**Kick-off: can-based mandala drawing robot**

We supply construction kits to a large electronics retailer, which sells them under its own label to parents and schools. It wants a tabletop robot for children from eight years. The robot draws closed rosettes with a felt pen and has an empty drink can for its body. The can figure must look as if it does the drawing, and move with the pen.

The retailer takes 50,000 kits a year and reopens the price every spring. Factory cost may be €7 at most, without cells, can and pen. Bought parts should be types that several suppliers sell.

**Given sizes**
- Can: 66 mm body, 52.6 mm neck, 123 mm high.
- Pen: 8 mm barrel, 131 mm long, up to 8 g.
- Paper: 86 mm square.

**Drawing**
- The largest pattern is at least 75 mm across.
- At least 100 different settings, changed without tools.
- A pattern closes within 30 seconds at full speed. A slower speed is wanted too.

**Supply**
- 3 V from household cells, 0.45 W while drawing.
- At least 10 hours of drawing at full speed from one set.

**Size and mass**
- At work it stays within 250 by 250 mm and 215 mm high, the inside of the schools' storage boxes.
- At most 275 g ready to draw.

**Use**
- Children will hold, turn and jam whatever moves. Nothing may break or get hot, whether the motor is running or not.
- EN 71-1 and EN IEC 62115 apply. The cells may be reached only with a tool, and the lid's fastener must stay with the lid.
- The child builds the kit with one cross-head screwdriver and never solders.

Processes and suppliers are open. Please come back with a layout, the reasons for it, and an honest list of what still needs testing.

The designer's answer:

**How a rosette closes**

The memo asks for rosettes, not free drawing. A plotter with two stepper motors and a board could draw anything, but €7 has no room for it. A rosette needs only a pen that swings and paper that turns at a slightly different speed, so one motor can do both.

A round belt links crank and tray at pitch radii of 17 and 20 mm. After 20 crank turns the tray has made 17, and the line meets its start, barring creep. Equal pulleys would retrace one loop for ever. At 50 rpm, 20 turns take 24 s. The two axes are 90 mm apart. Gears would need idlers, or wheels more than 80 mm across, to span that, and a belt also slips harmlessly when a child holds the tray.

For the pen I compare a slide with a four-bar linkage. The linkage wins because every joint is a plain pin in a moulded hole. The crank axis lies 50.9 mm from the arm's pivot, the link is 18.5 mm long, and its pin on the arm is 54.6 mm from the pivot. With the largest crank radius, 12 + 54.6 = 66.6 mm is less than 18.5 + 50.9 = 69.4 mm, so the crank always turns through.

Settings come from six crank sockets at radii of 5.6 to 12 mm, and from a pen holder that clicks along a toothed bar in 1.25 mm steps over 35 mm. That makes 6 × 29 = 174. In the widest setting the pen runs 42.3 mm from the tray's axis. The tray is 45 mm from axis to rim inside, and the 3.2 mm nib takes 1.6 of that, so about 1 mm remains. A lug behind the bar stops the holder there. The link's second eye has a floor that keeps the crank pin out, since from there, with the largest crank radius, the pen would reach 45 mm or more and strike the rim.

**Where the can stands**

The 93 mm tray sweeps a circle of 131 mm. With the drive to its left, that already takes 210 mm of width. A can to the right of the tray would make it 276 mm, so the figure goes behind. Standing it on the motor's hood, clear of the crank, would lift it 25 mm, to about 217 mm, which is over the limit. The base therefore gets an extension at deck height for its feet.

The base is one ABS moulding with a 1.8 mm shell, ribbed below, and carries both pedestals. A 3 mm shell would add about 30 g and break the mass limit.

Two long hollow feet reach out from its front right corner, 41 mm forward and 54 mm to the right. Without them the tray's corners would overhang the base by up to 40 mm, and a push on one could tip the robot. The feet weigh about 6 g, and the shell saves 5 g of that against one of 2 mm.

The arm has to clear the tray's corners. Its beam runs low past the crank, then a neck lifts the bar to 82.5 mm above the table before the corners come round. I leave out a lifting hinge. The pivot has 0.2 mm of play in a bore 19 mm long, which gives 0.2/19 × 119 = 1.25 mm up or down at the pen, so the arm simply rests on the paper through the pen. I estimate 0.07 to 0.22 N there, still to be tested.

**A crank that a child may hold**

A 130-size motor runs at about 3,600 rpm under load, so I need 72:1. Spur pairs of 4:1 would take four stages. A single-start worm on 24 teeth, then 12 on 36, does it in two. At 30 % efficiency the motor's 0.6 mN·m becomes 0.6 × 72 × 0.3 = 13 mN·m at the crank, and its stall 30. I estimate the need at 4 mN·m with the crank pin at a radius of 6 mm, and 8 in the widest setting.

The worm can't be driven backwards, so a child who turns the crank would load the teeth directly. A slip clutch sits between: four ribbed fingers on the output shaft spring into flutes in the output gear. It slips at about 90 mN·m, above the stall and well below the roughly 350 I expect the teeth to bear. Worm, output gear and shaft are acetal. The compound gear between them is PA6, so unlike plastics meet at both meshes.

At 50,000 a year every plastic part is injection moulded. Most are ABS. The pen holder is polycarbonate, because its pawl and its pen tongue must flex. The crank pulley needs two slides for its groove. The tray pulley avoids them: it has only a lower flange, and a ring under the tray keeps the belt in from above. It is moulded round a standard 5 mm clevis pin, which turns in a long sleeve in the pedestal.

**Making the can draw**

Rigid arms would fight the linkage. Instead a pair of hands clips round the pen, and two coils of 0.2 mm wire run back to the shoulders. At about 0.0012 N/mm, 45 mm of stretch pulls 0.05 N; whether both together leave the pen on the paper has to be tested. The figure stands on two springs of 0.8 mm wire and should nod with the pen. Split rings clamp the can, so it needs no holes.

**Cells, wires and order of building**

Two AA cells hold about 2 Ah, and 2/0.15 = 13 h. AAA cells, at about 1 Ah, would stop near 7 h. A three-position switch gives off, slow and fast. Both cells feed both speeds, the slow one through a diode across two of the switch's lugs, which takes about 0.8 V. A tap on one cell would empty it before the other, and at full speed the fuller one would drive it into reverse until it leaks. Three leads run along the chassis floor, and none leaves the housing. The plus lead starts with a resettable fuse. The lid's necked M2 screw stays captive in a web and drives into a brass insert.

In the factory, contacts, switch, gears and motor drop into the chassis from above, and four screws from below close the cover. The tray is staked to its pulley there too. The child screws on the crank pulley, sets the tray on its pedestal, stretches the belt on, and adds the arm, link and crank pin. Then come the leg springs, the can in its rings, the arm springs and the pen. For service, the pen and the crank pin pull out by hand, and the arm then lifts off.

**Against the memo**

- **Pattern:** met, 84 mm against 75. The sheet has 2 mm of room on each side in the tray, so in the widest settings it must be centred or the pen can run off its edge.
- **Settings:** met, 174 against 100.
- **Closing time:** 24 s at 3,600 rpm meets the 30 s on fresh cells. At 1.2 V a cell, 50 × (2.4 − 1.1)/1.9 = 34 rpm takes 35 s, a miss, so the gearing must drop to about 60:1. The belt has no tensioner, and 0.1 % of creep turns the tray 17 × 360° × 0.001 = 6° off, over 4 mm at the pattern's edge. Rubber usually creeps more, so belt and pulleys must be toothed, and the belt must still skip when a child holds the tray. To be tested.
- **Slower speed:** met by calculation, 29 rpm. The stalled motor's 0.41 A at 3 V makes 7.3 Ω in all, so at 0.15 A the motor turns on 3 − 0.15 × 7.3 = 1.9 V, and behind the diode on 1.1 V. That gives 50 × 1.1/1.9 = 29 rpm, and 20 turns take 41 s. Starting on worn cells has to be tested.
- **Power:** 3 V × 0.15 A = 0.45 W, met on the motor's rated current.
- **Running time:** 13 h by calculation against 10, but with the cells run flat. How long they stay above the 1.3 V each that 30 s needs at 72:1, or 1.2 V at 60:1, is to be tested.
- **Size at work:** met, about 224 by 227 mm and 192 mm high against 250 by 250 and 215, with the tray turning and the figure leaning back.
- **Mass:** met only as drawn, 269 g with two 23 g cells, the can and a 6 g pen; 271 g with the heaviest pen, against 275. Just 0.2 mm more wall on the base adds 5 g, so mouldings must be weighed.
- **Can, pen and paper:** met as drawn: rings 66 mm, neck band 52.6 mm, pen grip 8 mm, tray 90 mm inside.
- **Figure moving with the pen:** to be tested. Its two arms together pull only about 0.1 N.
- **Bought parts:** common types, but a second source for the necked lid screw is still to be confirmed.
- **Jamming:** to be tested. Stalled at full speed the motor draws 0.41 A, barely over the fuse's 0.4 A trip. At the slow speed it draws (3 − 0.8)/7.3 = 0.30 A, which needn't trip the fuse; I estimate 19 K of warming, and the diode gives off another 0.8 × 0.30 = 0.24 W. Heat grows with the square of the current, so if the fuse fails to trip at full speed, the motor warms by 19 × (0.41/0.30)² = 35 K, shut inside the housing; how warm the cover gets must be measured, and a lower-tripping fuse fitted if it gets hot. If the arm is held near the linkage's dead centre, the link force rises well above what the clutch allows elsewhere; link and pins must be calculated for that peak before release.
- **Stability:** met by calculation for a push down on the tray. Its corners pass 65.5 mm from its axis, and the nearest line between two feet runs 66.6 mm from it. How hard a push the long feet bear has to be tested.
- **Standards:** to be tested. The lid needs a tool and keeps its screw.
- **Building:** met, one cross-head screwdriver and no soldering by the child.
- **Cost:** not costed; the €7 stays open until parts and assembly are priced. One motor, no electronics board, plain pins for bearings, a slide-free tray pulley and standard bought parts serve it.

design.py (build123d, millimetres) builds the pieces and their assembly, and ends with product, the parts list, where each made piece names the folder of its shop programs. Its other words: bodies: what moves as one, the first standing still; joins: how the copies of a body hold; joints: a tree, each at 0 in the pose drawn; holds_by: the pair that keeps a setting, or hand, or load; stops: copies that meet at the end of a range; loops: pins that close a linkage; couples: gears, screws, belts and cables; springs: their two ends; cables: drawn only; order: each copy with the way it comes from, and how far; show: about six seconds of the product at work; comes_out: pulls right out; flexes: a piece that bends as the hinge; bends: pressed aside as the other moves; in_place: wound, tied or threaded where it sits; yearly: how many are made in a year; spec: the ratings, loads, sizes and flows of such a product; drives: what moves each axis; tools: tool points with their payload. Part 1 of 3:

FILE: design.py
"""Mandala drawing robot: one motor swings a pen arm and turns a paper tray; a drink-can figure on springs holds the pen."""
from functools import cache
from math import acos, atan2, ceil, copysign, cos, degrees, pi, radians, sin, sqrt, tan

from build123d import *


# ---- Moulding, fits and screws
WALL = 1.5
RIB = 1.2
DRAFT = 1
RIB_DRAFT = 0.6
PLAY, STEEL_PLAY = 0.2, 0.15  # on the diameter of a moulded pivot, and of a steel pin in a moulded bore
PRESS = 0.06  # on the diameter of a press fit
PIN_PRESS, HEX_PLAY = 0.02, 0.06  # of a steel pin in plastic, and across the flats of a hexagon in its socket
LEAD_IN = 0.3
PILOT_D, CLEAR_D, HEAD_D, BOSS_D = 1.8, 2.5, 4.8, 4.8  # for 2.3 mm self-tapping screws
SCREW_D, KIT_SCREW_L, UNIT_SCREW_L = 2.3, 6, 8

# ---- Base
DECK = 20
BASE_L, BASE_FRONT, BASE_REAR, BASE_R, BASE_CHAMFER, BASE_WALL = 170, -70, 50, 4, 1.6, 1.8
WING_LEFT, WING_REAR = 25, 76  # the extension that the figure stands on
ARCH_H, FOOT_TOP, FOOT_SOLE = 10, 24.5, 18.5
BASE_RIB_X, BASE_RIB_Y, BASE_RIB_H = (-32, 2, 30), (-12, 24), 4.5
OUTRIGGERS, OUTRIGGER_H = ((67, 80, -111, -64), (79, 139, -65, -52)), 12  # long feet, x0, x1, y0, y1; the tray's corners stay within them
TRAY_AXIS = Vector(59.5, -39)
TRAY_STEPS = ((30, 28.5), (23, 36), (16, 43))  # width, top
ARM_AXIS = Vector(-52, 38)
ARM_STEPS = ((20, 28), (16, 36))
SLEEVE_L, COLLAR_H = 19, 0.4
SHOE_W, SHOE_H, SHOE_TOE, SHOE_HEEL, ANKLE_W, ANKLE_TOP = 14, 6, 14, 7, 9, 30
TOE_GROOVE_X = 2.2

# ---- Power unit, from the middle of its underside
UNIT = Vector(-43, -22, DECK)
UNIT_W, UNIT_D, STEP_X = 77, 85, 3
GEAR_DECK, BAY_TOP, BAY_FRONT = 20.5, 16.3, -26
HOOD = ((-44, 10), (-34.3, 19.7), (-29.5, 19.7), (-9.3, 24.8), (-8, 24.8), (-7.3, GEAR_DECK), (46, GEAR_DECK))  # y, z
BAY = ((BAY_FRONT, 14), (-23.7, BAY_TOP), (35.2, BAY_TOP), (36.5, 17.3), (40.3, 17.3), (46, 12.5))
CONSOLE_SLOPE = ((-44, 0.2), (-34.8, 11))
CONSOLE_X, CONSOLE_TOP, CONSOLE_R = -18, 8.8, 110
LABEL_W, LABEL_L, LABEL_DEPTH = 29, 17, 0.4
VENTS, VENT_PITCH, VENT_W, VENT_Y, VENT_L = 5, 3.5, 1.8, -37.3, 3.6
TICK_PITCH, TICK_Y = 9.5, -39.2
LID_FRONT, LID_REAR, LID_RIGHT, LID_SEAT, LID_GAP = -23.3, 35, 0, 10, 0.2
LID_SCREW, LID_SCREW_SEAT, LID_SCREW_HEAD = Vector(-34.9, 9), 14.3, (4, 1.6)
LID_SCREW_D, LID_SCREW_L, LID_THREAD_L, LID_NECK_D, INSERT_D, INSERT_L = 2, 8, 3, 1.4, 3, 4  # captive M2 screw in a brass insert
LID_NOTCH_Y, LID_NOTCH_W, LID_NOTCH_H = (-12, 24), 4, 1.6
PANEL = (-32, -1.8, -17, 32.5)  # x0, x1, y0, y1
PANEL_DEPTH, BULGE_W, BULGE_L, BULGE_H, BULGE_Y = 0.4, 12.5, 36, 1.7, 4.5
TONGUE_Y, TONGUE_W, TONGUE_L = (-10, 22), 6, 2.5
UNIT_SCREWS = ((-31.5, 38.5), (29, 38.5), (32.5, -36.5), (-34, -32))
UNIT_BOSS_TOPS = (18.5, 21.5, 18, 9)
CHASSIS_W, CHASSIS_D = UNIT_W - 2 * WALL - PLAY, UNIT_D - 2 * WALL - PLAY

# ---- Cells, contacts and switch
CELL_D, CELL_L, CELL_X = 14.3, 50.3, (-24.5, -9.5)  # AA (IEC LR6)
CELL_SPRING_D, CELL_SPRING_WIRE, CELL_SPRING_L, CELL_SPRING_FREE = 4.8, 0.5, 4.5, 6.7
CONTACT_W, CONTACT_H, CONTACT_T, CONTACT_TAG, SOLDER_HOLE, SOLDER_Z = 10, 14.6, 0.3, 3, 1.2, 1.9
CONTACT_LAND, CONTACT_LIP = 0.7, 1  # behind a contact, and in front of its edges
TAG_DROP, TAG_FOLD = 1, 2.2  # through the floor, and along its underside
CELL_FRONT = -21.2  # face of the front contacts
CELL_GUIDES = (-8, 23)  # short walls beside the outer cell
CELL_REAR = CELL_FRONT + CELL_L + CELL_SPRING_L
MINUS_X, PLUS_X = CELL_X  # the poles at the front
STALL_FUSE_D, FUSE_T, FUSE_PITCH, FUSE_LEAD_D = 7.4, 3.1, 5.1, 0.5
FUSE_STUB, STALL_FUSE_REACH, STALL_FUSE_ANGLE = 4.3, 9, 10  # its leads as cropped, from the disc's middle
DIODE_L, DIODE_BODY_L, DIODE_W, DIODE_H = 3.7, 2.8, 1.8, 1  # SOD-123FL
BRIDGE_X, BRIDGE_W = sum(CELL_X) / 2, CELL_X[1] - CELL_X[0] + CONTACT_W
SWITCH = Vector(-19, -31)
SWITCH_L, SWITCH_W, SWITCH_H, SWITCH_STEP, LEVER_W, LEVER_H = 15, 6, 4.5, 2, 2, 4.5
LUG_PITCH, LUG_L, LUG_Z = 3, 1.6, 2.2
SLIDER_L, SLIDER_W, SLIDER_TOP, SLIDER_RIDGES = 12, 4, 13, 6
BEZEL_L, BEZEL_W, BEZEL_TOP = 21.5, 8, 9.4

# ---- Gear train, 72 : 1
MODULE, PRESSURE_ANGLE, BACKLASH, SHIFT = 0.5, 20, 0.1, 0.3
WHEEL_TEETH, PINION_TEETH, OUTPUT_TEETH = 24, 12, 36
WORM_D, WORM_L, WORM_START, WORM_LEAD = 5, 8.2, 2.5, pi * MODULE
OUTPUT_AXIS = Vector(19, 17.5)
WHEEL_AXIS = OUTPUT_AXIS - Vector(0.6, 0.8) * MODULE * (PINION_TEETH + OUTPUT_TEETH) / 2
MOTOR = Vector(WHEEL_AXIS.X + (MODULE * WHEEL_TEETH + WORM_D) / 2, WHEEL_AXIS.Y - 7, 9)  # middle of its front face
MOTOR_D, MOTOR_FLATS, MOTOR_L, MOTOR_SHAFT_D, MOTOR_SHAFT_L = 20, 15, 25, 2, 9.5  # size 130
MOTOR_NOSE, MOTOR_TAIL, MOTOR_TAGS, MOTOR_TAG_Z = (6, 1.6), (10, 2), 8.5, 6.3
SADDLE_Y = (MOTOR.Y - 5, MOTOR.Y - 19)
GEAR_PIN_D, GEAR_PIN_L, PINION_Z, WHEEL_FACE, WHEEL_HUB_TOP = 2, 18, 1.8, 2.4, 11.5
OUTPUT_Z, OUTPUT_FACE, OUTPUT_FLOOR, OUTPUT_SHOULDER = PINION_Z, 3.8, 2.8, 18
LOWER_JOURNAL, UPPER_JOURNAL, OUTPUT_COLLAR_D, CENTRE_PIN_D, CENTRE_PIN_TOP = 4.5, 5.4, 10.4, 3.4, 17
HEX_AF, HEX_Z, HEX_TOP = 4, 20.8, 24.9

# ---- Slip clutch: four ribbed fingers of the output shaft spring into flutes in the output gear
FLUTES, FLUTE_D, FLUTE_DEPTH, CLUTCH_BITE = 24, 8.8, 0.35, 0.1
CLUTCH_D, CLUTCH_BORE, CLUTCH_SLIT, CLUTCH_ROOT = 8.4, 6.4, 1.6, 15

# ---- Pulleys, belt and tray
BELT_Z, BELT_D = 48.6, 1.8
CRANK_AXIS = Vector(UNIT.X, UNIT.Y) + OUTPUT_AXIS
CRANK_D, CRANK_H, CRANK_PITCH_R, CRANK_RIM_D, CRANK_LIP = 37.5, 7.4, 17, 29, 1.4
CRANK_HUB_D, CRANK_HUB_Z, CRANK_EYE_D, SPOKE_W = 8, 41.3, 5.4, 6.8
SOCKET_AF, SOCKET_DRAFT, SOCKET_RADII = 4, 0.5, ((6, 11.5), (6.5, 12), (5.6, 11))  # two sockets through each spoke
SPOKE_POCKET, SPOKE_POCKET_DEPTH = (2.4, 1.5), 1.2
SOCKETS = [(radius, 120 * k) for k, radii in enumerate(SOCKET_RADII) for radius in radii]
CRANK_ANGLE, THROW = 88, SOCKET_RADII[0][0]
TRAY_W, TRAY_BOTTOM, TRAY_FLOOR, TRAY_RIM, TRAY_WALL, TRAY_ANGLE = 93, 50.9, 55.6, 60, 1.4, 4
NOTCH_TOP, NOTCH_FOOT = 18, 12
TRAY_PULLEY_D, TRAY_PITCH_R, TRAY_DISC = 43.5, 20, (45.3, 46.8)
PEG_D, PEG_CIRCLE, PEG_HEAD_D, PEG_HEAD_H = 2.2, 14, 4.2, 1
SPINDLE_D, SPINDLE_L, SPINDLE_HEAD_D, SPINDLE_HEAD_H = 5, 28, 8, 1.6  # ISO 2341 clevis pin
TRAY_HUB_D, TRAY_HUB_TOP = 8.6, 52.2
TRAY_SEAT = TRAY_STEPS[-1][1] + COLLAR_H

# ---- Arm, from its pivot on the pedestal; x runs along it
ARM_SEAT = ARM_STEPS[-1][1]
PIVOT_D, PIVOT_L, PIVOT_DRAFT = 5.5, SLEEVE_L + 1, 0.5  # pivot and sleeve taper alike
FOOT_W, FOOT_H, POST_T, BEAM_T, BAR_T, TRUSS_RIB = 16, 3, 7.4, 4.4, 3.4, 0.9
ELBOW, KNEE, CROWN, ARM_HOLES = (6.5, 26.5), (64, 26.5), (72, 46.5), (4.2, 5, 3.8)
POST = ((-3.5, 3), (6.5, 3), (10.2, 18), (10.8, 26.5), (2.2, 26.5), (2.1, 22))
POST_TRUSS = ((5.6, 3.4), (-2.4, 3.4), (6.9, 9.6), (0.2, 12.6), (8.8, 17), (3, 21.6), (9.6, 21.6))
NECK = ((67.8, 23.3), (76.4, 33.5), (76.4, 46.5), (67.6, 46.5), (67.6, 36.5), (60.4, 30))
NECK_TRUSS = ((65.2, 32.6), (69.4, 27.4), (68.6, 35.9), (75.3, 34.2), (68.6, 42.4), (75.3, 42.4))
BEAM_H, BEAM_BAYS, BEAM_TRUSS = 9.6, 8, (11.5, 49.5)
BELLOWS_D, BELLOWS_FOLDS, ARM_COLLAR, ARM_COLLAR_D = 7.2, 7, (84, 88), 10
BAR_H, BAR_END, BAR_WINDOWS = 9, 161, ((89.5, 94), (95, 117), (118, 158))
TOOTH_PITCH, TOOTH_H, TEETH_FROM, TEETH = 1.25, 0.5, 96.55, 51
ARM_PIN, ARM_PIN_D, SHELF_TOP, ARM_PIN_H = Vector(54, -8), 4, 24, 10.3

# ---- Link and knob, from the top of the arm's shelf
LINK_Z = ARM_SEAT + SHELF_TOP
LINK_HOLES, LINK_L, LINK_W, LINK_T, LINK_RAMP, LINK_BOSS_H = (18.5, 25.5), 34, 8, 3.6, (6, 10), 9.5
LINK_COLLAR_D, LINK_DROP = 7.4, LINK_Z - BELT_Z - CRANK_H / 2
KNOB_D, KNOB_H, KNOB_FLUTES, KNOB_STEM_D, KNOB_GAP = 10.6, 5, 16, 5.3, 0.4
KNOB_SKIRT_D, KNOB_PEG_L, KNOB_SLIT, KNOB_BARB, KNOB_BARB_W = 7.8, CRANK_H + 2, 1.2, 0.4, 1.6

# ---- Pen and holder, from the middle of the bar
BAR_Z = ARM_SEAT + CROWN[1]
HOLDER_AT, HOLDER_IN, HOLDER_OUT, PEN_OFFSET = 117.8, -3 * TOOTH_PITCH, 25 * TOOTH_PITCH, 18.8
HOLDER_STOP = (2, 7, 1.5)  # length, height and projection of a lug behind the bar
SLEEVE_W, SLEEVE_H, HOLDER_L, HOLDER_BAND = 6.6, 12.6, 22, 4
LOOP_R, LOOP_TOP, LOOP_BOTTOM, LOOP_WALL = 8, 7, 8.5, 1.3
HOLDER_WINDOW = (-13.5, -5.5, -4.5, 3.5)  # y0, y1, z0, z1
PAWL_X, PAWL_T, PAWL_BITE = 2.5, 1.3, 0.45
GRIP_T, GRIP_H, GRIP_X, GRIP_BITE, GRIP_RIBS = 1.05, 6, -4.6, 0.4, (-50, -130)
PEN_D, PEN_L, PEN_STEPS, PAPER = 8, 131, ((3.2, 4.5), (4.3, 8.5), (5.8, 14.5)), 0.1  # steps: diameter, height

# ---- Figure
FIGURE = Vector(56.5, 69)
CAN_D, CAN_H, CAN_Z, CAN_NECK_D, CAN_RIM_D = 66, 123, 49, 52.6, 54.6  # 355 ml drink can
TORSO_Z, HIP_Z, NECK_Z = 112.5, 66.5, 168.4
RING = ((0, 4.5), (1.5, 4.2), (1.5, 2.5), (4, 2.1))  # from the can outward, half height
SLIT, LUG_T, LUG_H, LUG_RIM, LUG_RECESS = 0.4, 2.5, 9.4, 1.1, 0.5
CLAMP_X, SHOULDER_X, SHOULDER_FACE, HIP_X = 39.8, 46, 6, 41
CLAMP_SEAT, HIP_SEAT, SPIGOT_D, SPIGOT_L, BACK_BOSS = 1.2, 3.7, 4.6, 2.5, 5.5
SPINE_W, SPINE_TOP = 8, 27
BRACKET_T, BRACKET_EYE_D, BRACKET_CORNER, BRACKET_BAR = 3, 7.6, 35, 4.2
LEG_X, LEG_Y, LEG_BLOCK, LEG_TOP = 17, -(SLIT / 2 + LUG_T + BRACKET_T / 2), 9, 41.5
LEG_COIL_R, LEG_TURNS, LEG_PITCH, LEG_EYE_R, LEG_SCREW_Z, LEG_POCKET_W = 2.8, 3, 2.9, 1.6, 45, 5.4
LEG_WIRE = 0.8
EYE_X, EYE_Z, FRAME_D, FRAME_T, EYE_D, EYE_T, EYE_SINK, PUPIL_D, PUPIL_DROP = 15, 9.9, 26, 1.6, 22, 1.6, 0.4, 10.6, 4.2
BAND_T, BAND_H, HOOK_X, HOOK_T, HOOK_NECK = 1.5, 3.5, 31, 2, 1.6
FRAME_BACK = CAN_NECK_D / 2 + BAND_T
NOSE_Z, NOSE_D, NOSE_SEAT, NOSE_CUT = 2.8, 9, 33.4, 2.2
NOSE_PEG_D, NOSE_HOLE_L, NOSE_SLIT, NOSE_BARB, NOSE_BARB_L = 4, 4, 1.8, 0.4, 1.5
MOUSTACHE = ((0, -16.3, -6.3, 2.6), (3.5, -19, -6.5, 3), (7.5, -20.7, -7, 3.2), (11, -21.2, -8.3, 3.2), (14, -20.7, -10.9, 2.9),
             (17, -19.4, -13, 2.4), (19.5, -17.6, -13.2, 1.9), (21.5, -15.5, -12.6, 1.5), (23, -13.5, -12.3, 1.1))  # x, bottom, top, thickness
MOUSTACHE_EYE_D, MOUSTACHE_T = 10, 1.4
RUBBER_D = 1

# ---- Hands and arm springs
HANDS_Z, HANDS_ANGLE = 107.3, -10
PALM, PALM_SPLAY, PALM_L, PALM_W, PALM_BULGE, PALM_H, PALM_WALL = Vector(11.8, -1.6), 27, 23.7, 9.6, 0.9, 13, 1.3
FINGER_BOTTOM, FINGER_TOP, KNUCKLE_BEVEL = -3.5, 3.2, 0.5
KNUCKLES = (((15.2, -2.4), (8.9, 0.8)), ((10.6, -10.9), (6, -6.4)), ((0, -14), (0, -8.6)))  # outer, inner
THUMB = ((0.7, 4.37), (3.45, 2.8), (9.2, 3.2), (12.8, 10.4), (0.7, 10))
PALM_SCREW = PALM_L - 6
FINGER_TONGUE_R, FINGER_TONGUE_T, FINGER_TONGUE_H, FINGER_PAD_W, FINGER_BITE, FINGER_TRAVEL = 5.9, 0.9, 3, 3, 0.35, 1
COIL_R, COIL_X, COIL_GAP, COIL_EYE_R, EYE_WRAP = 4.4, 41.8, 2.2, 1.3, 230
COIL_WIRE, COIL_TURNS = 0.2, 17

GREY, YELLOW, BLACK = "#9b9ba3 plastic", "#f0b63c plastic", "#1b1b1d plastic"


def polar(radius, angle):
    return Vector(radius * cos(radians(angle)), radius * sin(radians(angle)))


def heading(v):
    return degrees(atan2(v.Y, v.X))


# ---- The four-bar linkage and what rides on it
# It turns through in every socket. Wherever the holder is set, the pen keeps within 42.3 of the tray's axis; the rim allows 43.5.
def arm_angle(crank):
    span = CRANK_AXIS + polar(THROW, crank) - ARM_AXIS
    return heading(span) + degrees(acos((span.length**2 + ARM_PIN.length**2 - LINK_HOLES[0] ** 2) / (2 * span.length * ARM_PIN.length))) - heading(ARM_PIN)


CRANK_PIN = CRANK_AXIS + polar(THROW, CRANK_ANGLE)
ARM_ANGLE = arm_angle(CRANK_ANGLE)
LINK_PIN = ARM_AXIS + polar(ARM_PIN.length, ARM_ANGLE + heading(ARM_PIN))
HOLDER = ARM_AXIS + polar(HOLDER_AT, ARM_ANGLE)
PEN = HOLDER + polar(PEN_OFFSET, ARM_ANGLE - 90)
HANDS_PLACE = Location((PEN.X, PEN.Y, HANDS_Z), HANDS_ANGLE)

# ---- The gears' angles in mesh
MESH_LINE = heading(OUTPUT_AXIS - WHEEL_AXIS)
WHEEL_ANGLE = MESH_LINE - (CRANK_ANGLE - MESH_LINE - 180 - 180 / OUTPUT_TEETH) * OUTPUT_TEETH / PINION_TEETH
WHEEL_TOOTH_Y = WHEEL_AXIS.Y + radians(WHEEL_ANGLE) * MODULE * WHEEL_TEETH / 2
WORM_ANGLE = 180 - 360 * (WHEEL_TOOTH_Y - MOTOR.Y - WORM_START) / WORM_LEAD


# ---- Features that many pieces share
def flat(points, plane=Plane.XY, inset=0, r=0):
    """A polygon on a plane, set in and rounded if asked."""
    points = [tuple(p)[:2] for p in points]
    clockwise = sum(a[0] * b[1] - a[1] * b[0] for a, b in zip(points, points[1:] + points[:1])) < 0
    with BuildSketch(plane) as outline:
        Polygon(*(points[::-1] if clockwise else points), align=None)
        if inset:
            offset(amount=-inset, kind=Kind.INTERSECTION)
        if r:
            fillet(outline.vertices(), r)
    return outline.sketch


def rise(points, z0, z1, draft=DRAFT, inset=0, r=0, mode=Mode.ADD):
    """A polygon at z0, extruded up or down to z1 and narrowing by the draft."""
    way = 1 if z1 > z0 else -1
    plane = Plane((0, 0, z0), x_dir=(1, 0, 0), z_dir=(0, 0, way))
    return extrude(flat([(p[0], way * p[1]) for p in map(tuple, points)], plane, inset, r), amount=abs(z1 - z0), taper=draft, mode=mode)


def lead_in(points, z0, z1, r=0):
    """A chamfer round the mouth of a pocket, from its face at z0 to z1."""
    return rise(points, z0, z1, 45, inset=-abs(z1 - z0), r=r and r + abs(z1 - z0), mode=Mode.SUBTRACT)


def corners(x0, x1, y0, y1):
    return (x0, y0), (x1, y0), (x1, y1), (x0, y1)


def about(x, y, width, depth):
    return x - width / 2, x + width / 2, y - depth / 2, y + depth / 2


def block(x0, x1, y0, y1, z0, z1, draft=DRAFT, r=0, mode=Mode.ADD):
    return rise(corners(x0, x1, y0, y1), z0, z1, draft, r=r, mode=mode)


def turned(profile, plane=Plane.XY, mode=Mode.ADD):
    """A profile of (radius, height) revolved about the plane's normal."""
    section = Plane(plane.origin, x_dir=plane.x_dir, z_dir=-plane.y_dir)
    return revolve(flat(profile, section), Axis(plane.origin, plane.z_dir), mode=mode)


def post(x, y, d, z0, z1, draft=0, lead=0, on=Plane.XY, mode=Mode.ADD):
    """A round post from z0 to z1, narrowing by the draft, with a lead-in at its tip."""
    tip, way = d / 2 - abs(z1 - z0) * tan(radians(draft)), 1 if z1 > z0 else -1
    end = [(tip, z1 - way * lead), (tip - lead, z1)] if lead else [(tip, z1)]
    return turned([(0, z0), (d / 2, z0), *end, (0, z1)], on.shift_origin(on.from_local_coords((x, y))), mode)


def bore(x, y, d, z0, z1, draft=0, lead=0, on=Plane.XY):
    """A hole from its mouth at z0 to z1, with a lead-in at the mouth."""
    tip, way = d / 2 - abs(z1 - z0) * tan(radians(draft)), 1 if z1 > z0 else -1
    mouth = [(d / 2 + lead, z0), (d / 2, z0 + way * lead)] if lead else [(d / 2, z0)]
    return turned([(0, z0), *mouth, (tip, z1), (0, z1)], on.shift_origin(on.from_local_coords((x, y))), Mode.SUBTRACT)


def hexagon(across_flats, x=0, y=0, angle=0):
    return [Vector(x, y) + polar(across_flats / sqrt(3), angle + 30 + 60 * k) for k in range(6)]


def spun(points, angle):
    return [Vector(*p).rotate(Axis.Z, angle) for p in points]


def mirrored(points):
    """An outline that is symmetric about x = 0, from its right half."""
    return [*points, *((-x, y) for x, y in points[::-1] if x)]


FRONT = Plane.XZ  # x to the right, y up, its normal toward the viewer
REAR = Plane((0, 0, 0), x_dir=(-1, 0, 0), z_dir=(0, 1, 0))


# ---- Base
def base_outline():
    half = BASE_L / 2
    return (-half, BASE_FRONT), (half, BASE_FRONT), (half, WING_REAR), (WING_LEFT, WING_REAR), (WING_LEFT, BASE_REAR), (-half, BASE_REAR)


def octagon(centre, width):
    half, cut = width / 2, width / 10
    return [centre + Vector(*p) for p in mirrored([(half - cut, -half), (half, cut - half), (half, half - cut), (half - cut, half)])]


@cache
def base_body(wall=0):
    """Deck, pedestals and shoes as one lump; with a wall, the room under them."""
    with BuildPart() as body:
        rise(base_outline(), 0, DECK - wall, inset=wall, r=BASE_R - wall)
        chamfer(body.edges().group_by(Axis.Z)[-1], BASE_CHAMFER - wall / 2)
        for centre, steps in ((TRAY_AXIS, TRAY_STEPS), (ARM_AXIS, ARM_STEPS)):
            floor = DECK
            for width, top in steps:
                rise(octagon(centre, width), floor - wall, top - wall, inset=wall)
                if not wall:
                    chamfer([e for e in body.edges() if abs(e.center().Z - top) < 0.01 and (Vector(e.center().X, e.center().Y) - centre).length < width], 0.8)
                floor = top
        for side in (-1, 1):
            x, y = FIGURE.X + side * LEG_X, FIGURE.Y + LEG_Y
            with BuildPart():
                rise(corners(x - SHOE_W / 2, x + SHOE_W / 2, y - SHOE_TOE, y + SHOE_HEEL), DECK - wall, DECK + SHOE_H - wall, 3, inset=wall)
                toe = [(y - SHOE_TOE - 1, DECK + 1.5), (y - ANKLE_W / 2 - 1, DECK + SHOE_H + 0.5), (y - SHOE_TOE - 1, DECK + SHOE_H + 0.5)]
                extrude(flat([(u, v - wall) for u, v in toe], Plane.YZ.offset(x)), amount=SHOE_W, both=True, mode=Mode.SUBTRACT)
            if not wall:
                block(*about(x, y, ANKLE_W, ANKLE_W), DECK + SHOE_H, ANKLE_TOP, 4)
    return body.part


def make_base():
    half, under, well = BASE_L / 2, DECK - BASE_WALL, DECK - WALL
    with BuildPart() as base:
        # Long hollow feet, rooted in the front right corner
        for foot in OUTRIGGERS:
            with BuildPart() as outrigger:
                block(*foot, 0, OUTRIGGER_H, r=BASE_R)
                chamfer(outrigger.edges().group_by(Axis.Z)[-1], 0.8)
                rise(corners(*foot), 0, OUTRIGGER_H - WALL, inset=WALL, r=BASE_R - WALL, mode=Mode.SUBTRACT)
        add(base_body())
        add(base_body(BASE_WALL), mode=Mode.SUBTRACT)
        # Ribs under the deck
        for x in BASE_RIB_X:
            block(x - RIB / 2, x + RIB / 2, BASE_FRONT + 1, BASE_REAR - 1 if x < WING_LEFT else WING_REAR - 1, under, under - BASE_RIB_H)
        for y in BASE_RIB_Y:
            block(1 - half, half - 1, y - RIB / 2, y + RIB / 2, under, under - BASE_RIB_H)
        # Two deep ribs that carry the long feet's inner walls on, under the deck
        x, y = OUTRIGGERS[0][0], OUTRIGGERS[1][3]
        block(x, x + RIB, BASE_FRONT + 1, y - RIB / 2, under, 1, RIB_DRAFT)
        block(x + RIB / 2, half - 1, y - RIB, y, under, 1, RIB_DRAFT)
        # Well that locates the power unit
        block(*about(UNIT.X, UNIT.Y, CHASSIS_W + 2 * WALL, CHASSIS_D + 2 * WALL), well, well - WALL, 0, r=2)
        block(*about(UNIT.X, UNIT.Y, CHASSIS_W + PLAY, CHASSIS_D + PLAY), DECK, well, 0, r=1, mode=Mode.SUBTRACT)
        lead_in(corners(*about(UNIT.X, UNIT.Y, CHASSIS_W + PLAY, CHASSIS_D + PLAY)), DECK, DECK - 0.5, r=1)
        for x, y in UNIT_SCREWS:
            bore(UNIT.X + x, UNIT.Y + y, CLEAR_D, well, well - WALL)
        # Arches between the feet
        for plane, start, end in ((Plane.XZ.offset(-BASE_FRONT), -half, half), (Plane.YZ.offset(half), BASE_FRONT, WING_REAR), (Plane.YZ.offset(-half), BASE_FRONT, BASE_REAR)):
            arch = (start + FOOT_SOLE - 3, -5), (start + FOOT_TOP, ARCH_H), (end - FOOT_TOP, ARCH_H), (end - FOOT_SOLE + 3, -5)
            extrude(flat(arch, plane, r=2), amount=3, both=True, mode=Mode.SUBTRACT)
        arch = (FOOT_SOLE - 3 - half, -5), (FOOT_TOP - half, ARCH_H), (half - FOOT_TOP, ARCH_H), (half - FOOT_SOLE + 3, -5)
        extrude(flat(arch, Plane.XZ.offset(3 - BASE_REAR), r=2), amount=-(WING_REAR - BASE_REAR + 6), mode=Mode.SUBTRACT)
        # Bearing sleeves inside the pedestals
        spindle_end = TRAY_HUB_TOP - SPINDLE_L + 0.5
        post(TRAY_AXIS.X, TRAY_AXIS.Y, SPINDLE_D + 2 * WALL + 0.4, TRAY_STEPS[-1][1] - BASE_WALL, spindle_end, RIB_DRAFT)
        post(ARM_AXIS.X, ARM_AXIS.Y, PIVOT_D + 2 * WALL, ARM_SEAT - BASE_WALL, ARM_SEAT - SLEEVE_L, RIB_DRAFT)
        post(TRAY_AXIS.X, TRAY_AXIS.Y, TRAY_HUB_D, TRAY_SEAT - COLLAR_H, TRAY_SEAT)
        bore(TRAY_AXIS.X, TRAY_AXIS.Y, SPINDLE_D + STEEL_PLAY, TRAY_SEAT, spindle_end, lead=LEAD_IN)
        bore(ARM_AXIS.X, ARM_AXIS.Y, PIVOT_D + PLAY, ARM_SEAT, ARM_SEAT - SLEEVE_L, PIVOT_DRAFT, LEAD_IN)
        # Shoes: a pilot for the screw that holds the leg spring, and grooves between the toes
        for side in (-1, 1):
            x, y = FIGURE.X + side * LEG_X, FIGURE.Y + LEG_Y
            bore(x, y, PILOT_D, ANKLE_TOP, DECK + SHOE_H - BASE_WALL, lead=LEAD_IN)
            for groove in (-TOE_GROOVE_X, TOE_GROOVE_X):
                slope = (y - SHOE_TOE - 1, DECK + 0.9), (y - ANKLE_W / 2 - 1.5, DECK + SHOE_H - 0.4), (y - ANKLE_W / 2 - 1.5, DECK + 8), (y - SHOE_TOE - 1, DECK + 8)
                extrude(flat(slope, Plane.YZ.offset(x + groove)), amount=0.5, both=True, mode=Mode.SUBTRACT)
    return base.part


# ---- Power unit
@cache
def cover_body(wall=0):
    """Hood, battery bay and switch console as one lump; with a wall, the room inside."""
    x, y = UNIT_W / 2, UNIT_D / 2
    parts = (
        ([(-44, -5), *HOOD, (46, -5)], STEP_X + wall, x - wall),
        ([(BAY_FRONT - 0.4, -5), *BAY, (46, -5)], wall - x, STEP_X + 3),
        ([(-44, -5), *CONSOLE_SLOPE, (BAY_FRONT + 4, 11), (BAY_FRONT + 4, -5)], wall - x, STEP_X + 3),
    )
    with BuildPart() as body:
        for index, (side_view, left, right) in enumerate(parts):
            with BuildPart():
                block(left, right, wall - y, y - wall, 0, 30)
                extrude(flat(side_view, Plane.YZ, inset=wall), amount=UNIT_W, both=True, mode=Mode.INTERSECT)
                if index == 2:
                    post(CONSOLE_X, CONSOLE_TOP - CONSOLE_R, 2 * (CONSOLE_R - wall), 0, UNIT_D, on=FRONT, mode=Mode.INTERSECT)
    return body.part


def lid_opening(mode):
    return block(-UNIT_W, LID_RIGHT + 0.1, LID_FRONT - 0.1, LID_REAR + 0.1, BAY_TOP + 2, LID_SEAT, RIB_DRAFT, mode=mode)


def slider_slot(mode):
    return block(*about(SWITCH.X, SWITCH.Y, SLIDER_L + 2 * SWITCH_STEP + 0.5, SLIDER_W + 2 * PLAY), BEZEL_TOP, BEZEL_TOP - 2.8, 0, r=1, mode=mode)


def make_housing_cover():
    ceiling, hood_x = GEAR_DECK - WALL, (STEP_X + UNIT_W / 2) / 2
    with BuildPart() as cover:
        add(cover_body())
        add(cover_body(WALL), mode=Mode.SUBTRACT)
        lid_opening(Mode.SUBTRACT)
        # Label field and vents on the hood
        low, high = Vector(hood_x, *HOOD[2]), Vector(hood_x, *HOOD[3])
        slope = Plane((low + high) / 2, x_dir=(1, 0, 0), z_dir=(high - low).cross(Vector(1, 0, 0)))
        extrude(flat(corners(*about(0, 0, LABEL_W, LABEL_L)), slope), amount=LABEL_DEPTH, taper=25, mode=Mode.SUBTRACT)
        for k in range(VENTS):
            block(*about(hood_x + (k - (VENTS - 1) / 2) * VENT_PITCH, VENT_Y, VENT_W, VENT_L), 12, ceiling, mode=Mode.SUBTRACT)
        # Bezel, slot and the three position ticks of the switch
        block(*about(SWITCH.X, SWITCH.Y, BEZEL_L, BEZEL_W), CONSOLE_TOP - 1, BEZEL_TOP, 0, r=BEZEL_W / 2 - 0.5)
        block(*about(SWITCH.X, SWITCH.Y, BEZEL_L - 2, BEZEL_W - 2), BEZEL_TOP, CONSOLE_TOP - 0.3, 0, r=BEZEL_W / 2 - 1.5, mode=Mode.SUBTRACT)
        slider_slot(Mode.SUBTRACT)
        (y0, z0), (y1, z1) = CONSOLE_SLOPE
        face = Plane((SWITCH.X + 1, TICK_Y, z0 + (TICK_Y - y0) * (z1 - z0) / (y1 - y0)), x_dir=(1, 0, 0), z_dir=(0, z1 - z0, y0 - y1))
        for k in (-1, 0, 1):
            extrude(flat(corners(*about(k * TICK_PITCH, 0, 1.4, 2.6)), face), amount=0.25, taper=45, mode=Mode.SUBTRACT)
        # Boss for the insert that takes the lid's screw
        post(LID_SCREW.X, LID_SCREW.Y, 2 * INSERT_D, LID_SEAT, LID_SEAT - INSERT_L - 1, DRAFT)
        bore(LID_SCREW.X, LID_SCREW.Y, INSERT_D, LID_SEAT, LID_SEAT - INSERT_L - 1, lead=LEAD_IN)
        # Screw bosses, each tied to the wall
        for (x, y), top in zip(UNIT_SCREWS, UNIT_BOSS_TOPS):
            side, end = UNIT_W / 2 - abs(x), UNIT_D / 2 - abs(y)
            tie = RIB if min(side, end) > BOSS_D / 2 + 2 * WALL else BOSS_D
            with BuildPart():
                post(x, y, BOSS_D + 0.2, top, 0, 0.5)
                block(*(about(x + copysign(side / 2, x), y, side, tie) if side <= end else about(x, y + copysign(end / 2, y), tie, end)), top, 0, 0.5)
                add(cover_body(WALL / 2), mode=Mode.INTERSECT)
            bore(x, y, PILOT_D + 0.05, 0, UNIT_SCREW_L - 2 * WALL + 0.6, 0.5, lead=LEAD_IN)
        # Upper bearings of the gears, and ribs that hold the motor down
        post(OUTPUT_AXIS.X, OUTPUT_AXIS.Y, UPPER_JOURNAL + 3, ceiling, OUTPUT_SHOULDER + PLAY)
        bore(OUTPUT_AXIS.X, OUTPUT_AXIS.Y, UPPER_JOURNAL + PLAY, OUTPUT_SHOULDER + PLAY, GEAR_DECK, lead=LEAD_IN)
        post(WHEEL_AXIS.X, WHEEL_AXIS.Y, BOSS_D, ceiling, WHEEL_HUB_TOP + PLAY, RIB_DRAFT)
        bore(WHEEL_AXIS.X, WHEEL_AXIS.Y, GEAR_PIN_D + PLAY, WHEEL_HUB_TOP + PLAY, GEAR_PIN_L - 1, 0.5, lead=LEAD_IN)
        for y in SADDLE_Y:
            with BuildPart():
                block(*about(MOTOR.X, y, 10, RIB + 0.1), 24, MOTOR.Z + MOTOR_FLATS / 2, RIB_DRAFT)
                add(cover_body(WALL / 2), mode=Mode.INTERSECT)
    return cover.part


def bulge(x, z, width, length, height, mode):
    """A low vault over one cell, with rounded ends."""
    radius = (width**2 / 4 + height**2) / (2 * height)
    with BuildPart() as vault:
        with Locations((x, BULGE_Y, z + height - radius)):
            Cylinder(radius, length + radius - 2, rotation=(90, 0, 0))
        fillet(vault.edges().filter_by(GeomType.CIRCLE), radius - 4)
        split(bisect_by=Plane.XY.offset(z))
    add(vault.part, mode=mode)


def make_battery_lid():
    left, right, under = LID_SEAT * tan(radians(DRAFT)) - UNIT_W / 2, LID_RIGHT - LID_GAP, BAY_TOP - WALL
    front, rear, panel = LID_FRONT + LID_GAP, LID_REAR - LID_GAP, BAY_TOP - PANEL_DEPTH
    with BuildPart() as lid:
        block(left, right, front, rear, LID_SEAT, BAY_TOP)
        chamfer(lid.edges().group_by(Axis.Z)[-1].sort_by(Axis.X)[0], 0.5)
        block(left + WALL, right + 5, front - 5, rear + 5, LID_SEAT, under, mode=Mode.SUBTRACT)
        block(*PANEL, BAY_TOP, panel, 0, r=2, mode=Mode.SUBTRACT)
        for x in CELL_X:
            bulge(x, panel, BULGE_W, BULGE_L, BULGE_H, Mode.ADD)
            bulge(x, under, BULGE_W - 2, BULGE_L - 2, BULGE_H - 0.4, Mode.SUBTRACT)
            rise([(x + u, v) for u, v in mirrored([(2.5, 24.5), (5.8, 30)])], panel, BAY_TOP - 0.1, 0)
        for y in LID_NOTCH_Y:
            block(left - 1, left + WALL + 1, y - LID_NOTCH_W / 2, y + LID_NOTCH_W / 2, LID_SEAT, LID_SEAT + LID_NOTCH_H, 3, mode=Mode.SUBTRACT)
        post(LID_SCREW.X, LID_SCREW.Y, HEAD_D + 1.6, under, LID_SEAT, DRAFT)
        bore(LID_SCREW.X, LID_SCREW.Y, LID_SCREW_HEAD[0] + 2 * PLAY, BAY_TOP, LID_SCREW_SEAT, DRAFT)
        # The screw is driven through a web that only its neck passes freely; undone, its thread hangs in the pocket below
        bore(LID_SCREW.X, LID_SCREW.Y, LID_NECK_D + PLAY, LID_SCREW_SEAT, LID_SEAT, lead=0.2)
        bore(LID_SCREW.X, LID_SCREW.Y, LID_SCREW_D + 0.6, LID_SEAT, LID_SCREW_SEAT - RIB, DRAFT)
        # Tongues that hook under the cover's ledge
        tip = LID_RIGHT + TONGUE_L
        for y in TONGUE_Y:
            block(right - 2, tip, y - TONGUE_W / 2, y + TONGUE_W / 2, under, under - 1.4, 0)
            ramp = (right, under), (right, under - PLAY), (tip - 0.8, under - PLAY), (tip, under - 0.5), (tip, under)
            extrude(flat(ramp, FRONT.offset(-y)), amount=TONGUE_W, both=True, mode=Mode.SUBTRACT)
    return lid.part


def make_lid_screw():
    """Necked between its head and a short thread."""
    (head_d, head_h), r, neck, thread = LID_SCREW_HEAD, LID_SCREW_D / 2, LID_NECK_D / 2, LID_THREAD_L - LID_SCREW_L
    with BuildPart() as screw:
        turned([(0, -LID_SCREW_L), (r - 0.25, -LID_SCREW_L), (r, 0.25 - LID_SCREW_L), (r, thread), (neck, thread), (neck, 0), (head_d / 2, 0), (head_d / 2, 0.7), (1.2, head_h), (0, head_h)])
        for width, depth in ((2, 0.5), (0.5, 2)):
            block(*about(0, 0, width, depth), head_h, 0.7, 0, mode=Mode.SUBTRACT)
    return screw.part


def make_lid_insert():
    with BuildPart() as insert:
        post(0, 0, INSERT_D, 0, -INSERT_L)
        bore(0, 0, LID_SCREW_D, 0, -INSERT_L)
    return insert.part


def make_chassis():
    front, rear, top = CELL_FRONT - CONTACT_T - CONTACT_LAND, CELL_REAR + CONTACT_T + CONTACT_LAND, BAY_TOP - WALL - 0.8
    left, right, thick = CELL_X[0] - CELL_D / 2 - 0.2, CELL_X[1] + CELL_D / 2 + 0.2, RIB + 0.2
    with BuildPart() as chassis:
        block(*about(0, 0, CHASSIS_W, CHASSIS_D), 0, -WALL, 0, r=1)
        for x, y, width, depth in ((0, 1, 12, RIB), (0, -1, 12, RIB), (1, 0, RIB, 12), (-1, 0, RIB, 6)):
            block(*about(x * (CHASSIS_W - RIB) / 2 + abs(y) * 15, y * (CHASSIS_D - RIB) / 2, width, depth), 0, 1.5, 10)
        for x, y in UNIT_SCREWS:
            bore(x, y, CLEAR_D, 0, -WALL)
        # Battery bay
        block(left, right + thick, front - thick, front, 0, top, RIB_DRAFT)
        block(left, right + thick, rear, rear + thick, 0, top, RIB_DRAFT)
        block(right, right + thick, front - thick, rear + thick, 0, top - 0.8, RIB_DRAFT)
        block(*about(BRIDGE_X, BULGE_Y, RIB, 40), 0, 4.5, RIB_DRAFT)
        for y in CELL_GUIDES:
            block(left - RIB, left, y - 6, y + 6, 0, 8, RIB_DRAFT)
        # Each contact slides down between a land behind it and a lip in front of each edge
        for x, y, width, way in (*((x, CELL_FRONT - CONTACT_T, CONTACT_W, 1) for x in CELL_X), (BRIDGE_X, CELL_REAR + CONTACT_T, BRIDGE_W, -1)):
            behind, face, lip = (y + way * v for v in (-CONTACT_LAND - 0.5, CONTACT_T, CONTACT_T + CONTACT_LIP))
            block(*about(x, (y + behind) / 2, width - 4.2, CONTACT_LAND + 0.5), 0, top, 0.5)
            for side in (-1, 1):
                inner, edge, outer = (x + side * (width / 2 + u) for u in (-CONTACT_LIP - 0.1, 0, 1.6))
                rise([(edge, behind), (outer, behind), (outer, lip), (inner, lip), (inner, face), (edge, face)], 0, top, 0.5)
            block(*about(x, y + way * 0.5, CONTACT_TAG + PLAY, 1), 0, -WALL, 0, mode=Mode.SUBTRACT)
            block(*about(x, y - way * (TAG_FOLD - 0.6) / 2, CONTACT_TAG + 0.6, TAG_FOLD + 1.4), -WALL, -TAG_DROP, 0, mode=Mode.SUBTRACT)
            block(*about(x, y - way * 1.5, 3, 3.4), top, 0, RIB_DRAFT, mode=Mode.SUBTRACT)
        # Switch pocket
        block(*about(SWITCH.X, SWITCH.Y, SWITCH_L + 2 * RIB, SWITCH_W + 2 * RIB), 0, 3, 0)
        block(*about(SWITCH.X, SWITCH.Y, SWITCH_L - PRESS, SWITCH_W - PRESS), 3, 0, 0, mode=Mode.SUBTRACT)
        lead_in(corners(*about(SWITCH.X, SWITCH.Y, SWITCH_L - PRESS, SWITCH_W - PRESS)), 3, 2.5)
        block(*about(SWITCH.X, SWITCH.Y + SWITCH_W / 2, SWITCH_L - 3, 4), 3, 0, 0, mode=Mode.SUBTRACT)
        # Motor cradle: two saddles, and a slotted wall at each end
        for y in SADDLE_Y:
            with BuildPart():
                block(*about(MOTOR.X, y, MOTOR_D + 4, WALL), 0, MOTOR.Z - 1, RIB_DRAFT)
                extrude(motor_section(FRONT.offset(-y).shift_origin((MOTOR.X, y, MOTOR.Z))), amount=2, both=True, mode=Mode.SUBTRACT)
        for y, d in ((MOTOR.Y + thick / 2, MOTOR_NOSE[0]), (MOTOR.Y - MOTOR_L - thick / 2, MOTOR_TAIL[0])):
            with BuildPart():
                block(*about(MOTOR.X, y, d + 3, thick), 0, MOTOR.Z - 0.3, 0.5)
                post(MOTOR.X, MOTOR.Z, d + 0.1, -y - 2, -y + 2, on=FRONT, mode=Mode.SUBTRACT)
        # Lower bearings of the gears
        post(WHEEL_AXIS.X, WHEEL_AXIS.Y, BOSS_D, 0, PINION_Z)
        bore(WHEEL_AXIS.X, WHEEL_AXIS.Y, GEAR_PIN_D - PIN_PRESS, PINION_Z, -WALL, lead=LEAD_IN)
        post(OUTPUT_AXIS.X, OUTPUT_AXIS.Y, LOWER_JOURNAL + 3, 0, OUTPUT_Z)
        bore(OUTPUT_AXIS.X, OUTPUT_AXIS.Y, LOWER_JOURNAL + PLAY, OUTPUT_Z, -WALL, lead=LEAD_IN)
    return chassis.part


def contact_outline(width, tag):
    """A plate with a tag that goes through the chassis floor."""
    edge = (width - PLAY) / 2
    return mirrored([(CONTACT_TAG / 2, -tag), (CONTACT_TAG / 2, 0), (edge, 0), (edge, CONTACT_H - 1), (edge - 1, CONTACT_H)])


def contact_blank(width, tag):
    with BuildPart() as blank:
        rise(contact_outline(width, tag), 0, CONTACT_T, 0)
        bore(0, SOLDER_Z, SOLDER_HOLE, CONTACT_T, 0)
    return blank.part


def contact_plate(width):
    """With its tag folded under the floor."""
    with BuildPart() as plate:
        add(contact_blank(width, TAG_DROP))
        block(-CONTACT_TAG / 2, CONTACT_TAG / 2, -TAG_DROP - CONTACT_T, -TAG_DROP, 0, CONTACT_T + TAG_FOLD, 0)
        fillet(plate.edges().filter_by(Axis.X).group_by(Axis.Y)[0].sort_by(Axis.Z)[0], CONTACT_T - 0.01)
    return plate.part


def make_contact():
    return contact_plate(CONTACT_W)


def make_bridge_contact():
    return contact_plate(BRIDGE_W)


def make_cell_spring():
    with BuildPart() as spring:
        post(0, 0, CELL_SPRING_D, 0, CELL_SPRING_L)
        bore(0, 0, CELL_SPRING_D - 2 * CELL_SPRING_WIRE, CELL_SPRING_L, 0)
    return spring.part


def make_cell():
    r = CELL_D / 2
    with BuildPart() as cell:
        turned([(0, 0), (r - 0.4, 0), (r, 0.5), (r, 48.6), (r - 0.4, 49.1), (2.55, 49.1), (2.55, CELL_L), (0, CELL_L)])
    return cell.part


def make_switch():
    with BuildPart() as switch:
        block(*about(0, 0, SWITCH_L, SWITCH_W), 0, SWITCH_H, 0)
        block(*about(0, 0, LEVER_W + 2 * SWITCH_STEP, LEVER_W + 0.1), SWITCH_H, SWITCH_H - 2, 0, mode=Mode.SUBTRACT)
        for k in range(4):
            block(*about((k - 1.5) * LUG_PITCH, (SWITCH_W + LUG_L) / 2, 1.2, LUG_L), LUG_Z - 0.2, LUG_Z + 0.2, 0)
    return switch.part


def make_switch_lever():
    with BuildPart() as lever:
        block(*about(0, 0, LEVER_W, LEVER_W), SWITCH_H - 2, SWITCH_H + LEVER_H, 0)
    return lever.part

def make_switch_slider():
    seat, pitch = SWITCH_H + 0.2, (SLIDER_L - 1) / SLIDER_RIDGES
    with BuildPart() as slider:
        block(*about(0, 0, SLIDER_L + 4 * SWITCH_STEP + 0.5, SLIDER_W + 2), seat, seat + RIB, 0, r=1)  # flange that shuts the slot
        block(*about(0, 0, SLIDER_L, SLIDER_W), seat + RIB, SLIDER_TOP, 0.5, r=1)
        fillet(slider.edges().group_by(Axis.Z)[-1], 0.6)
        for k in range(1, SLIDER_RIDGES):
            x = (k - SLIDER_RIDGES / 2) * pitch
            extrude(flat([(x - 0.7, SLIDER_TOP + 0.1), (x, SLIDER_TOP - 0.5), (x + 0.7, SLIDER_TOP + 0.1)], FRONT), amount=SLIDER_W, both=True, mode=Mode.SUBTRACT)
        block(*about(0, 0, LEVER_W - PRESS, LEVER_W - PRESS), seat, SWITCH_H + LEVER_H, 0, mode=Mode.SUBTRACT)
        lead_in(corners(*about(0, 0, LEVER_W - PRESS, LEVER_W - PRESS)), seat, seat + 0.4)
        for side in (-1, 1):
            block(*about(side * 3.5, 0, 2.6, 1.8), seat, SLIDER_TOP - 2, RIB_DRAFT, mode=Mode.SUBTRACT)
    return slider.part


# ---- Motor and gears
def motor_section(plane):
    with BuildSketch(plane) as section:
        Circle(MOTOR_D / 2)
        Rectangle(MOTOR_D, MOTOR_FLATS, mode=Mode.INTERSECT)
    return section.sketch


def make_motor():
    with BuildPart() as motor:
        extrude(motor_section(Plane.XY), amount=-MOTOR_L)
        post(0, 0, MOTOR_NOSE[0], 0, MOTOR_NOSE[1])
        post(0, 0, MOTOR_TAIL[0], -MOTOR_L, -MOTOR_L - MOTOR_TAIL[1])
        bore(0, 0, MOTOR_SHAFT_D + 0.04, MOTOR_NOSE[1], -MOTOR_L)
        for side in (-1, 1):
            block(*about(side * MOTOR_TAGS / 2, MOTOR_TAG_Z, 2, 0.4), -MOTOR_L, -MOTOR_L - 3.5, 0)
    return motor.part


def make_motor_shaft():  # its end is knurled for the worm; drawn plain
    with BuildPart() as shaft:
        post(0, 0, MOTOR_SHAFT_D, -MOTOR_L, MOTOR_SHAFT_L, lead=0.2)
    return shaft.part


def make_capacitor():
    with BuildPart() as capacitor:
        post(0, 0, 4, -1, 1, on=FRONT)
        fillet(capacitor.edges().filter_by(GeomType.CIRCLE), 0.7)
        post(0, 0, 0.5, -MOTOR_TAGS / 2 - 0.8, MOTOR_TAGS / 2 + 0.8, on=Plane.YZ)
    return capacitor.part


def make_stall_fuse():
    """A flat disc with two leads along y: a long one for its contact, and a stub for the wire."""
    with BuildPart() as fuse:
        post(0, 0, STALL_FUSE_D, -FUSE_T / 2, FUSE_T / 2)
        fillet(fuse.edges().filter_by(GeomType.CIRCLE), 1)
        for side, length in ((-1, STALL_FUSE_REACH + 0.6), (1, FUSE_STUB)):
            post(side * FUSE_PITCH / 2, 0, FUSE_LEAD_D, 0, -length, on=FRONT)
    return fuse.part


def make_diode():
    """Its terminals lie flush on top, against the undersides of two of the switch's lugs."""
    with BuildPart() as diode:
        block(*about(0, 0, DIODE_BODY_L, DIODE_W), -DIODE_H, 0, 0)
        block(*about(0, 0, DIODE_L, 1), -0.2, 0, 0)
    return diode.part


def gear_outline(teeth, z, shift=0):
    """Involute teeth at height z; the first points along x."""
    pitch = MODULE * teeth / 2
    base, root, tip = pitch * cos(radians(PRESSURE_ANGLE)), pitch - MODULE * (1.25 - shift), pitch + MODULE * (1 + shift)
    involute = lambda r: sqrt(r * r / base**2 - 1) - acos(base / r)
    half = (MODULE * (pi / 2 + 2 * shift * tan(radians(PRESSURE_ANGLE))) - BACKLASH / 2) / (2 * pitch) + involute(pitch)
    start = max(base, root)
    flank = [(r, degrees(half - involute(r))) for r in (start + (tip - start) * (k / 4) ** 1.5 for k in range(5))]
    with BuildSketch(Plane.XY.offset(z)) as outline:
        with BuildLine():
            for k in range(teeth):
                a, b = 360 * k / teeth, 360 * (k + 1) / teeth
                Spline(*(polar(r, a - t) for r, t in flank))
                Line(polar(tip, a - flank[-1][1]), polar(tip, a + flank[-1][1]))
                Spline(*(polar(r, a + t) for r, t in flank[::-1]))
                gap = [polar(root, a + flank[0][1]), polar(root, b - flank[0][1])]
                Polyline(*([polar(start, a + flank[0][1]), *gap, polar(start, b - flank[0][1])] if start > root else gap))
        make_face()
    return outline.sketch


def make_worm():
    tip, root, slope = WORM_D / 2 + MODULE, WORM_D / 2 - 1.25 * MODULE, tan(radians(PRESSURE_ANGLE))
    width = lambda r: WORM_LEAD / 4 + BACKLASH * 0.7 + (r - WORM_D / 2) * slope
    with BuildPart() as groove:
        with BuildLine() as path:
            Helix(WORM_LEAD, WORM_LEAD, WORM_D / 2)
        sweep(flat([(root, -width(root)), (tip + 0.1, -width(tip + 0.1)), (tip + 0.1, width(tip + 0.1)), (root, width(root))], FRONT), path.line, is_frenet=True)
    with BuildPart() as worm:
        post(0, 0, 2 * tip, 0, WORM_L)
        for k in range(-1, int(WORM_L / WORM_LEAD) + 2):
            with Locations((0, 0, k * WORM_LEAD)):
                add(groove.part, mode=Mode.SUBTRACT)
        bore(0, 0, MOTOR_SHAFT_D - PRESS, 0, MOTOR_SHAFT_L - WORM_START, lead=LEAD_IN)  # the shaft stops on its floor
    return worm.part


def make_compound_gear():
    wheel = MOTOR.Z - WHEEL_FACE / 2
    with BuildPart() as gear:
        extrude(gear_outline(PINION_TEETH, PINION_Z, SHIFT), amount=wheel - PINION_Z)
        extrude(gear_outline(WHEEL_TEETH, wheel), amount=WHEEL_FACE)
        post(0, 0, GEAR_PIN_D + 2.4, wheel + WHEEL_FACE, WHEEL_HUB_TOP)
        bore(0, 0, GEAR_PIN_D + STEEL_PLAY, PINION_Z, WHEEL_HUB_TOP, lead=LEAD_IN)
    return gear.part


def make_output_gear():
    """A fluted cup for the clutch, with a journal below and a pin that keeps it in line with the output shaft."""
    top, crest, half = OUTPUT_Z + OUTPUT_FACE, FLUTE_D / 2, degrees(2 * FLUTE_DEPTH / FLUTE_D)
    flutes = [polar(r, 45 + 360 * k / FLUTES + a) for k in range(FLUTES) for r, a in ((crest, -half), (crest + FLUTE_DEPTH, 0), (crest, half))]
    with BuildPart() as gear:
        extrude(gear_outline(OUTPUT_TEETH, OUTPUT_Z, -SHIFT), amount=OUTPUT_FACE)
        rise(flutes, top, OUTPUT_FLOOR, 0, mode=Mode.SUBTRACT)
        bore(0, 0, FLUTE_D - 0.1, top, top - 1, lead=0.5)
        turned([(crest + 1.45, OUTPUT_Z), (crest + 1.5, top - RIB), (crest + 2.5, top - RIB), (crest + 2.55, OUTPUT_Z)], mode=Mode.SUBTRACT)
        post(0, 0, LOWER_JOURNAL, OUTPUT_Z, 0.3 - WALL, lead=LEAD_IN)
        post(0, 0, CENTRE_PIN_D + 0.25, OUTPUT_FLOOR, CENTRE_PIN_TOP, 0.5, lead=LEAD_IN)
        bore(0, 0, 1.8, 0.3 - WALL, OUTPUT_Z, DRAFT)
    return gear.part


def make_output_shaft():
    """Its lower end is a tube slit into four fingers; its hexagon drives the crank pulley."""
    tip, slope = FLUTE_D / 2 + FLUTE_DEPTH + CLUTCH_BITE, (CLUTCH_ROOT - OUTPUT_FLOOR) * tan(radians(0.75))
    with BuildPart() as shaft:
        turned([(0, OUTPUT_FLOOR), (CLUTCH_D / 2, OUTPUT_FLOOR), (CLUTCH_D / 2 + slope, CLUTCH_ROOT), (0, CLUTCH_ROOT)])
        for k in range(4):
            rib = (tip - 1, -1), (tip, 0), (tip - 1, 1)
            with BuildSketch(Plane.XY.offset(OUTPUT_FLOOR).rotated((0, 0, 45 + 90 * k))) as foot:
                Polygon(*rib, align=None)
            extrude(foot.sketch, amount=CLUTCH_ROOT - OUTPUT_FLOOR, dir=polar(slope, 45 + 90 * k) + Vector(0, 0, CLUTCH_ROOT - OUTPUT_FLOOR))
        turned([(tip - 0.6, OUTPUT_FLOOR), (tip + 0.2, OUTPUT_FLOOR), (tip + 0.2, OUTPUT_FLOOR + 1)], mode=Mode.SUBTRACT)
        bore(0, 0, CLUTCH_BORE, OUTPUT_FLOOR, CLUTCH_ROOT, 0.5)
        for size in ((CLUTCH_SLIT, 2 * OUTPUT_COLLAR_D), (2 * OUTPUT_COLLAR_D, CLUTCH_SLIT)):
            block(*about(0, 0, *size), OUTPUT_FLOOR, CLUTCH_ROOT, 0.5, mode=Mode.SUBTRACT)
        post(0, 0, OUTPUT_COLLAR_D, OUTPUT_SHOULDER, CLUTCH_ROOT - 0.01, DRAFT)
        bore(0, 0, CENTRE_PIN_D + STEEL_PLAY, CLUTCH_ROOT - 0.01, CENTRE_PIN_TOP + 0.3, 0.5, lead=LEAD_IN)
        post(0, 0, UPPER_JOURNAL, OUTPUT_SHOULDER, HEX_Z, lead=LEAD_IN)
        rise(hexagon(HEX_AF), HEX_Z, HEX_TOP - 0.4, 0.5)
        rise(hexagon(HEX_AF - 0.07), HEX_TOP - 0.4, HEX_TOP, 35)
        bore(0, 0, PILOT_D + 0.05, HEX_TOP, HEX_TOP + RIB - KIT_SCREW_L - 0.6, 0.5, lead=0.2)
    return shaft.part


def make_gear_pin():
    with BuildPart() as pin:
        post(0, 0, GEAR_PIN_D, 0, GEAR_PIN_L)
        chamfer(pin.edges().filter_by(GeomType.CIRCLE), GEAR_PIN_D / 10)
    return pin.part


# ---- Crank, belt and tray
def make_crank_pulley():
    """Built about the middle of its groove; the first spoke lies along x."""
    r, half, groove, inner = CRANK_D / 2, CRANK_H / 2, CRANK_PITCH_R - BELT_D / 2, CRANK_RIM_D / 2
    upper = [(groove, BELT_D / 2), (r, half - CRANK_LIP), (r, half - 0.5), (r - 0.5, half), (inner + 0.1, half)]
    hub, seat, (pocket_l, pocket_w) = CRANK_HUB_Z - BELT_Z, DECK + HEX_TOP - BELT_Z, SPOKE_POCKET
    with BuildPart() as pulley:
        turned([*upper, (inner, 0), *((u, -v) for u, v in upper[::-1])])
        for k in range(3):
            for z in (half, -half):
                rise(spun(corners(0, inner + 0.6, -SPOKE_W / 2, SPOKE_W / 2), 120 * k), 0, z)
        post(0, 0, CRANK_HUB_D, 0, hub, DRAFT)
        for radius, angle in SOCKETS:
            x, y, _ = polar(radius, angle)
            rise(hexagon(SOCKET_AF, x, y, angle + 30), half, -half, SOCKET_DRAFT, mode=Mode.SUBTRACT)
            bore(x, y, KNOB_STEM_D, hub, -half, DRAFT)  # room for the knob's barbs
        for k, radii in enumerate(SOCKET_RADII):
            x, edge = sum(radii) / 2, SPOKE_W / 2 - 0.7
            for side in (-1, 1):
                pocket = (x - pocket_l / 2, side * edge), (x + pocket_l / 2, side * edge), (x, side * (edge - pocket_w))
                rise(spun(pocket, 120 * k), half, half - SPOKE_POCKET_DEPTH, 0, mode=Mode.SUBTRACT)
        bore(0, 0, CRANK_EYE_D, half, seat + RIB, 0.5)
        # A screw at the bottom of the eye draws it down on the output shaft's hexagon
        bore(0, 0, CLEAR_D, seat + RIB, seat)
        rise(hexagon(HEX_AF + HEX_PLAY), hub, seat, 0.5, mode=Mode.SUBTRACT)
        lead_in(hexagon(HEX_AF + HEX_PLAY), hub, hub + LEAD_IN)
    return pulley.part


def make_belt():
    """Built about the crank's axis, with the tray's axis along x."""
    centres = (TRAY_AXIS - CRANK_AXIS).length
    leave = degrees(acos((CRANK_PITCH_R - TRAY_PITCH_R) / centres))
    small = [polar(CRANK_PITCH_R, a) for a in (leave, 180, -leave)]
    large = [Vector(centres, 0) + polar(TRAY_PITCH_R, a) for a in (-leave, 0, leave)]
    with BuildPart() as belt:
        with BuildLine() as path:
            ThreePointArc(*small)
            Line(small[-1], large[0])
            ThreePointArc(*large)
            Line(large[-1], small[0])
        with BuildSketch(Plane(path.wire() @ 0, z_dir=path.wire() % 0)):
            Circle(BELT_D / 2)
        sweep(path=path.wire())
    return belt.part
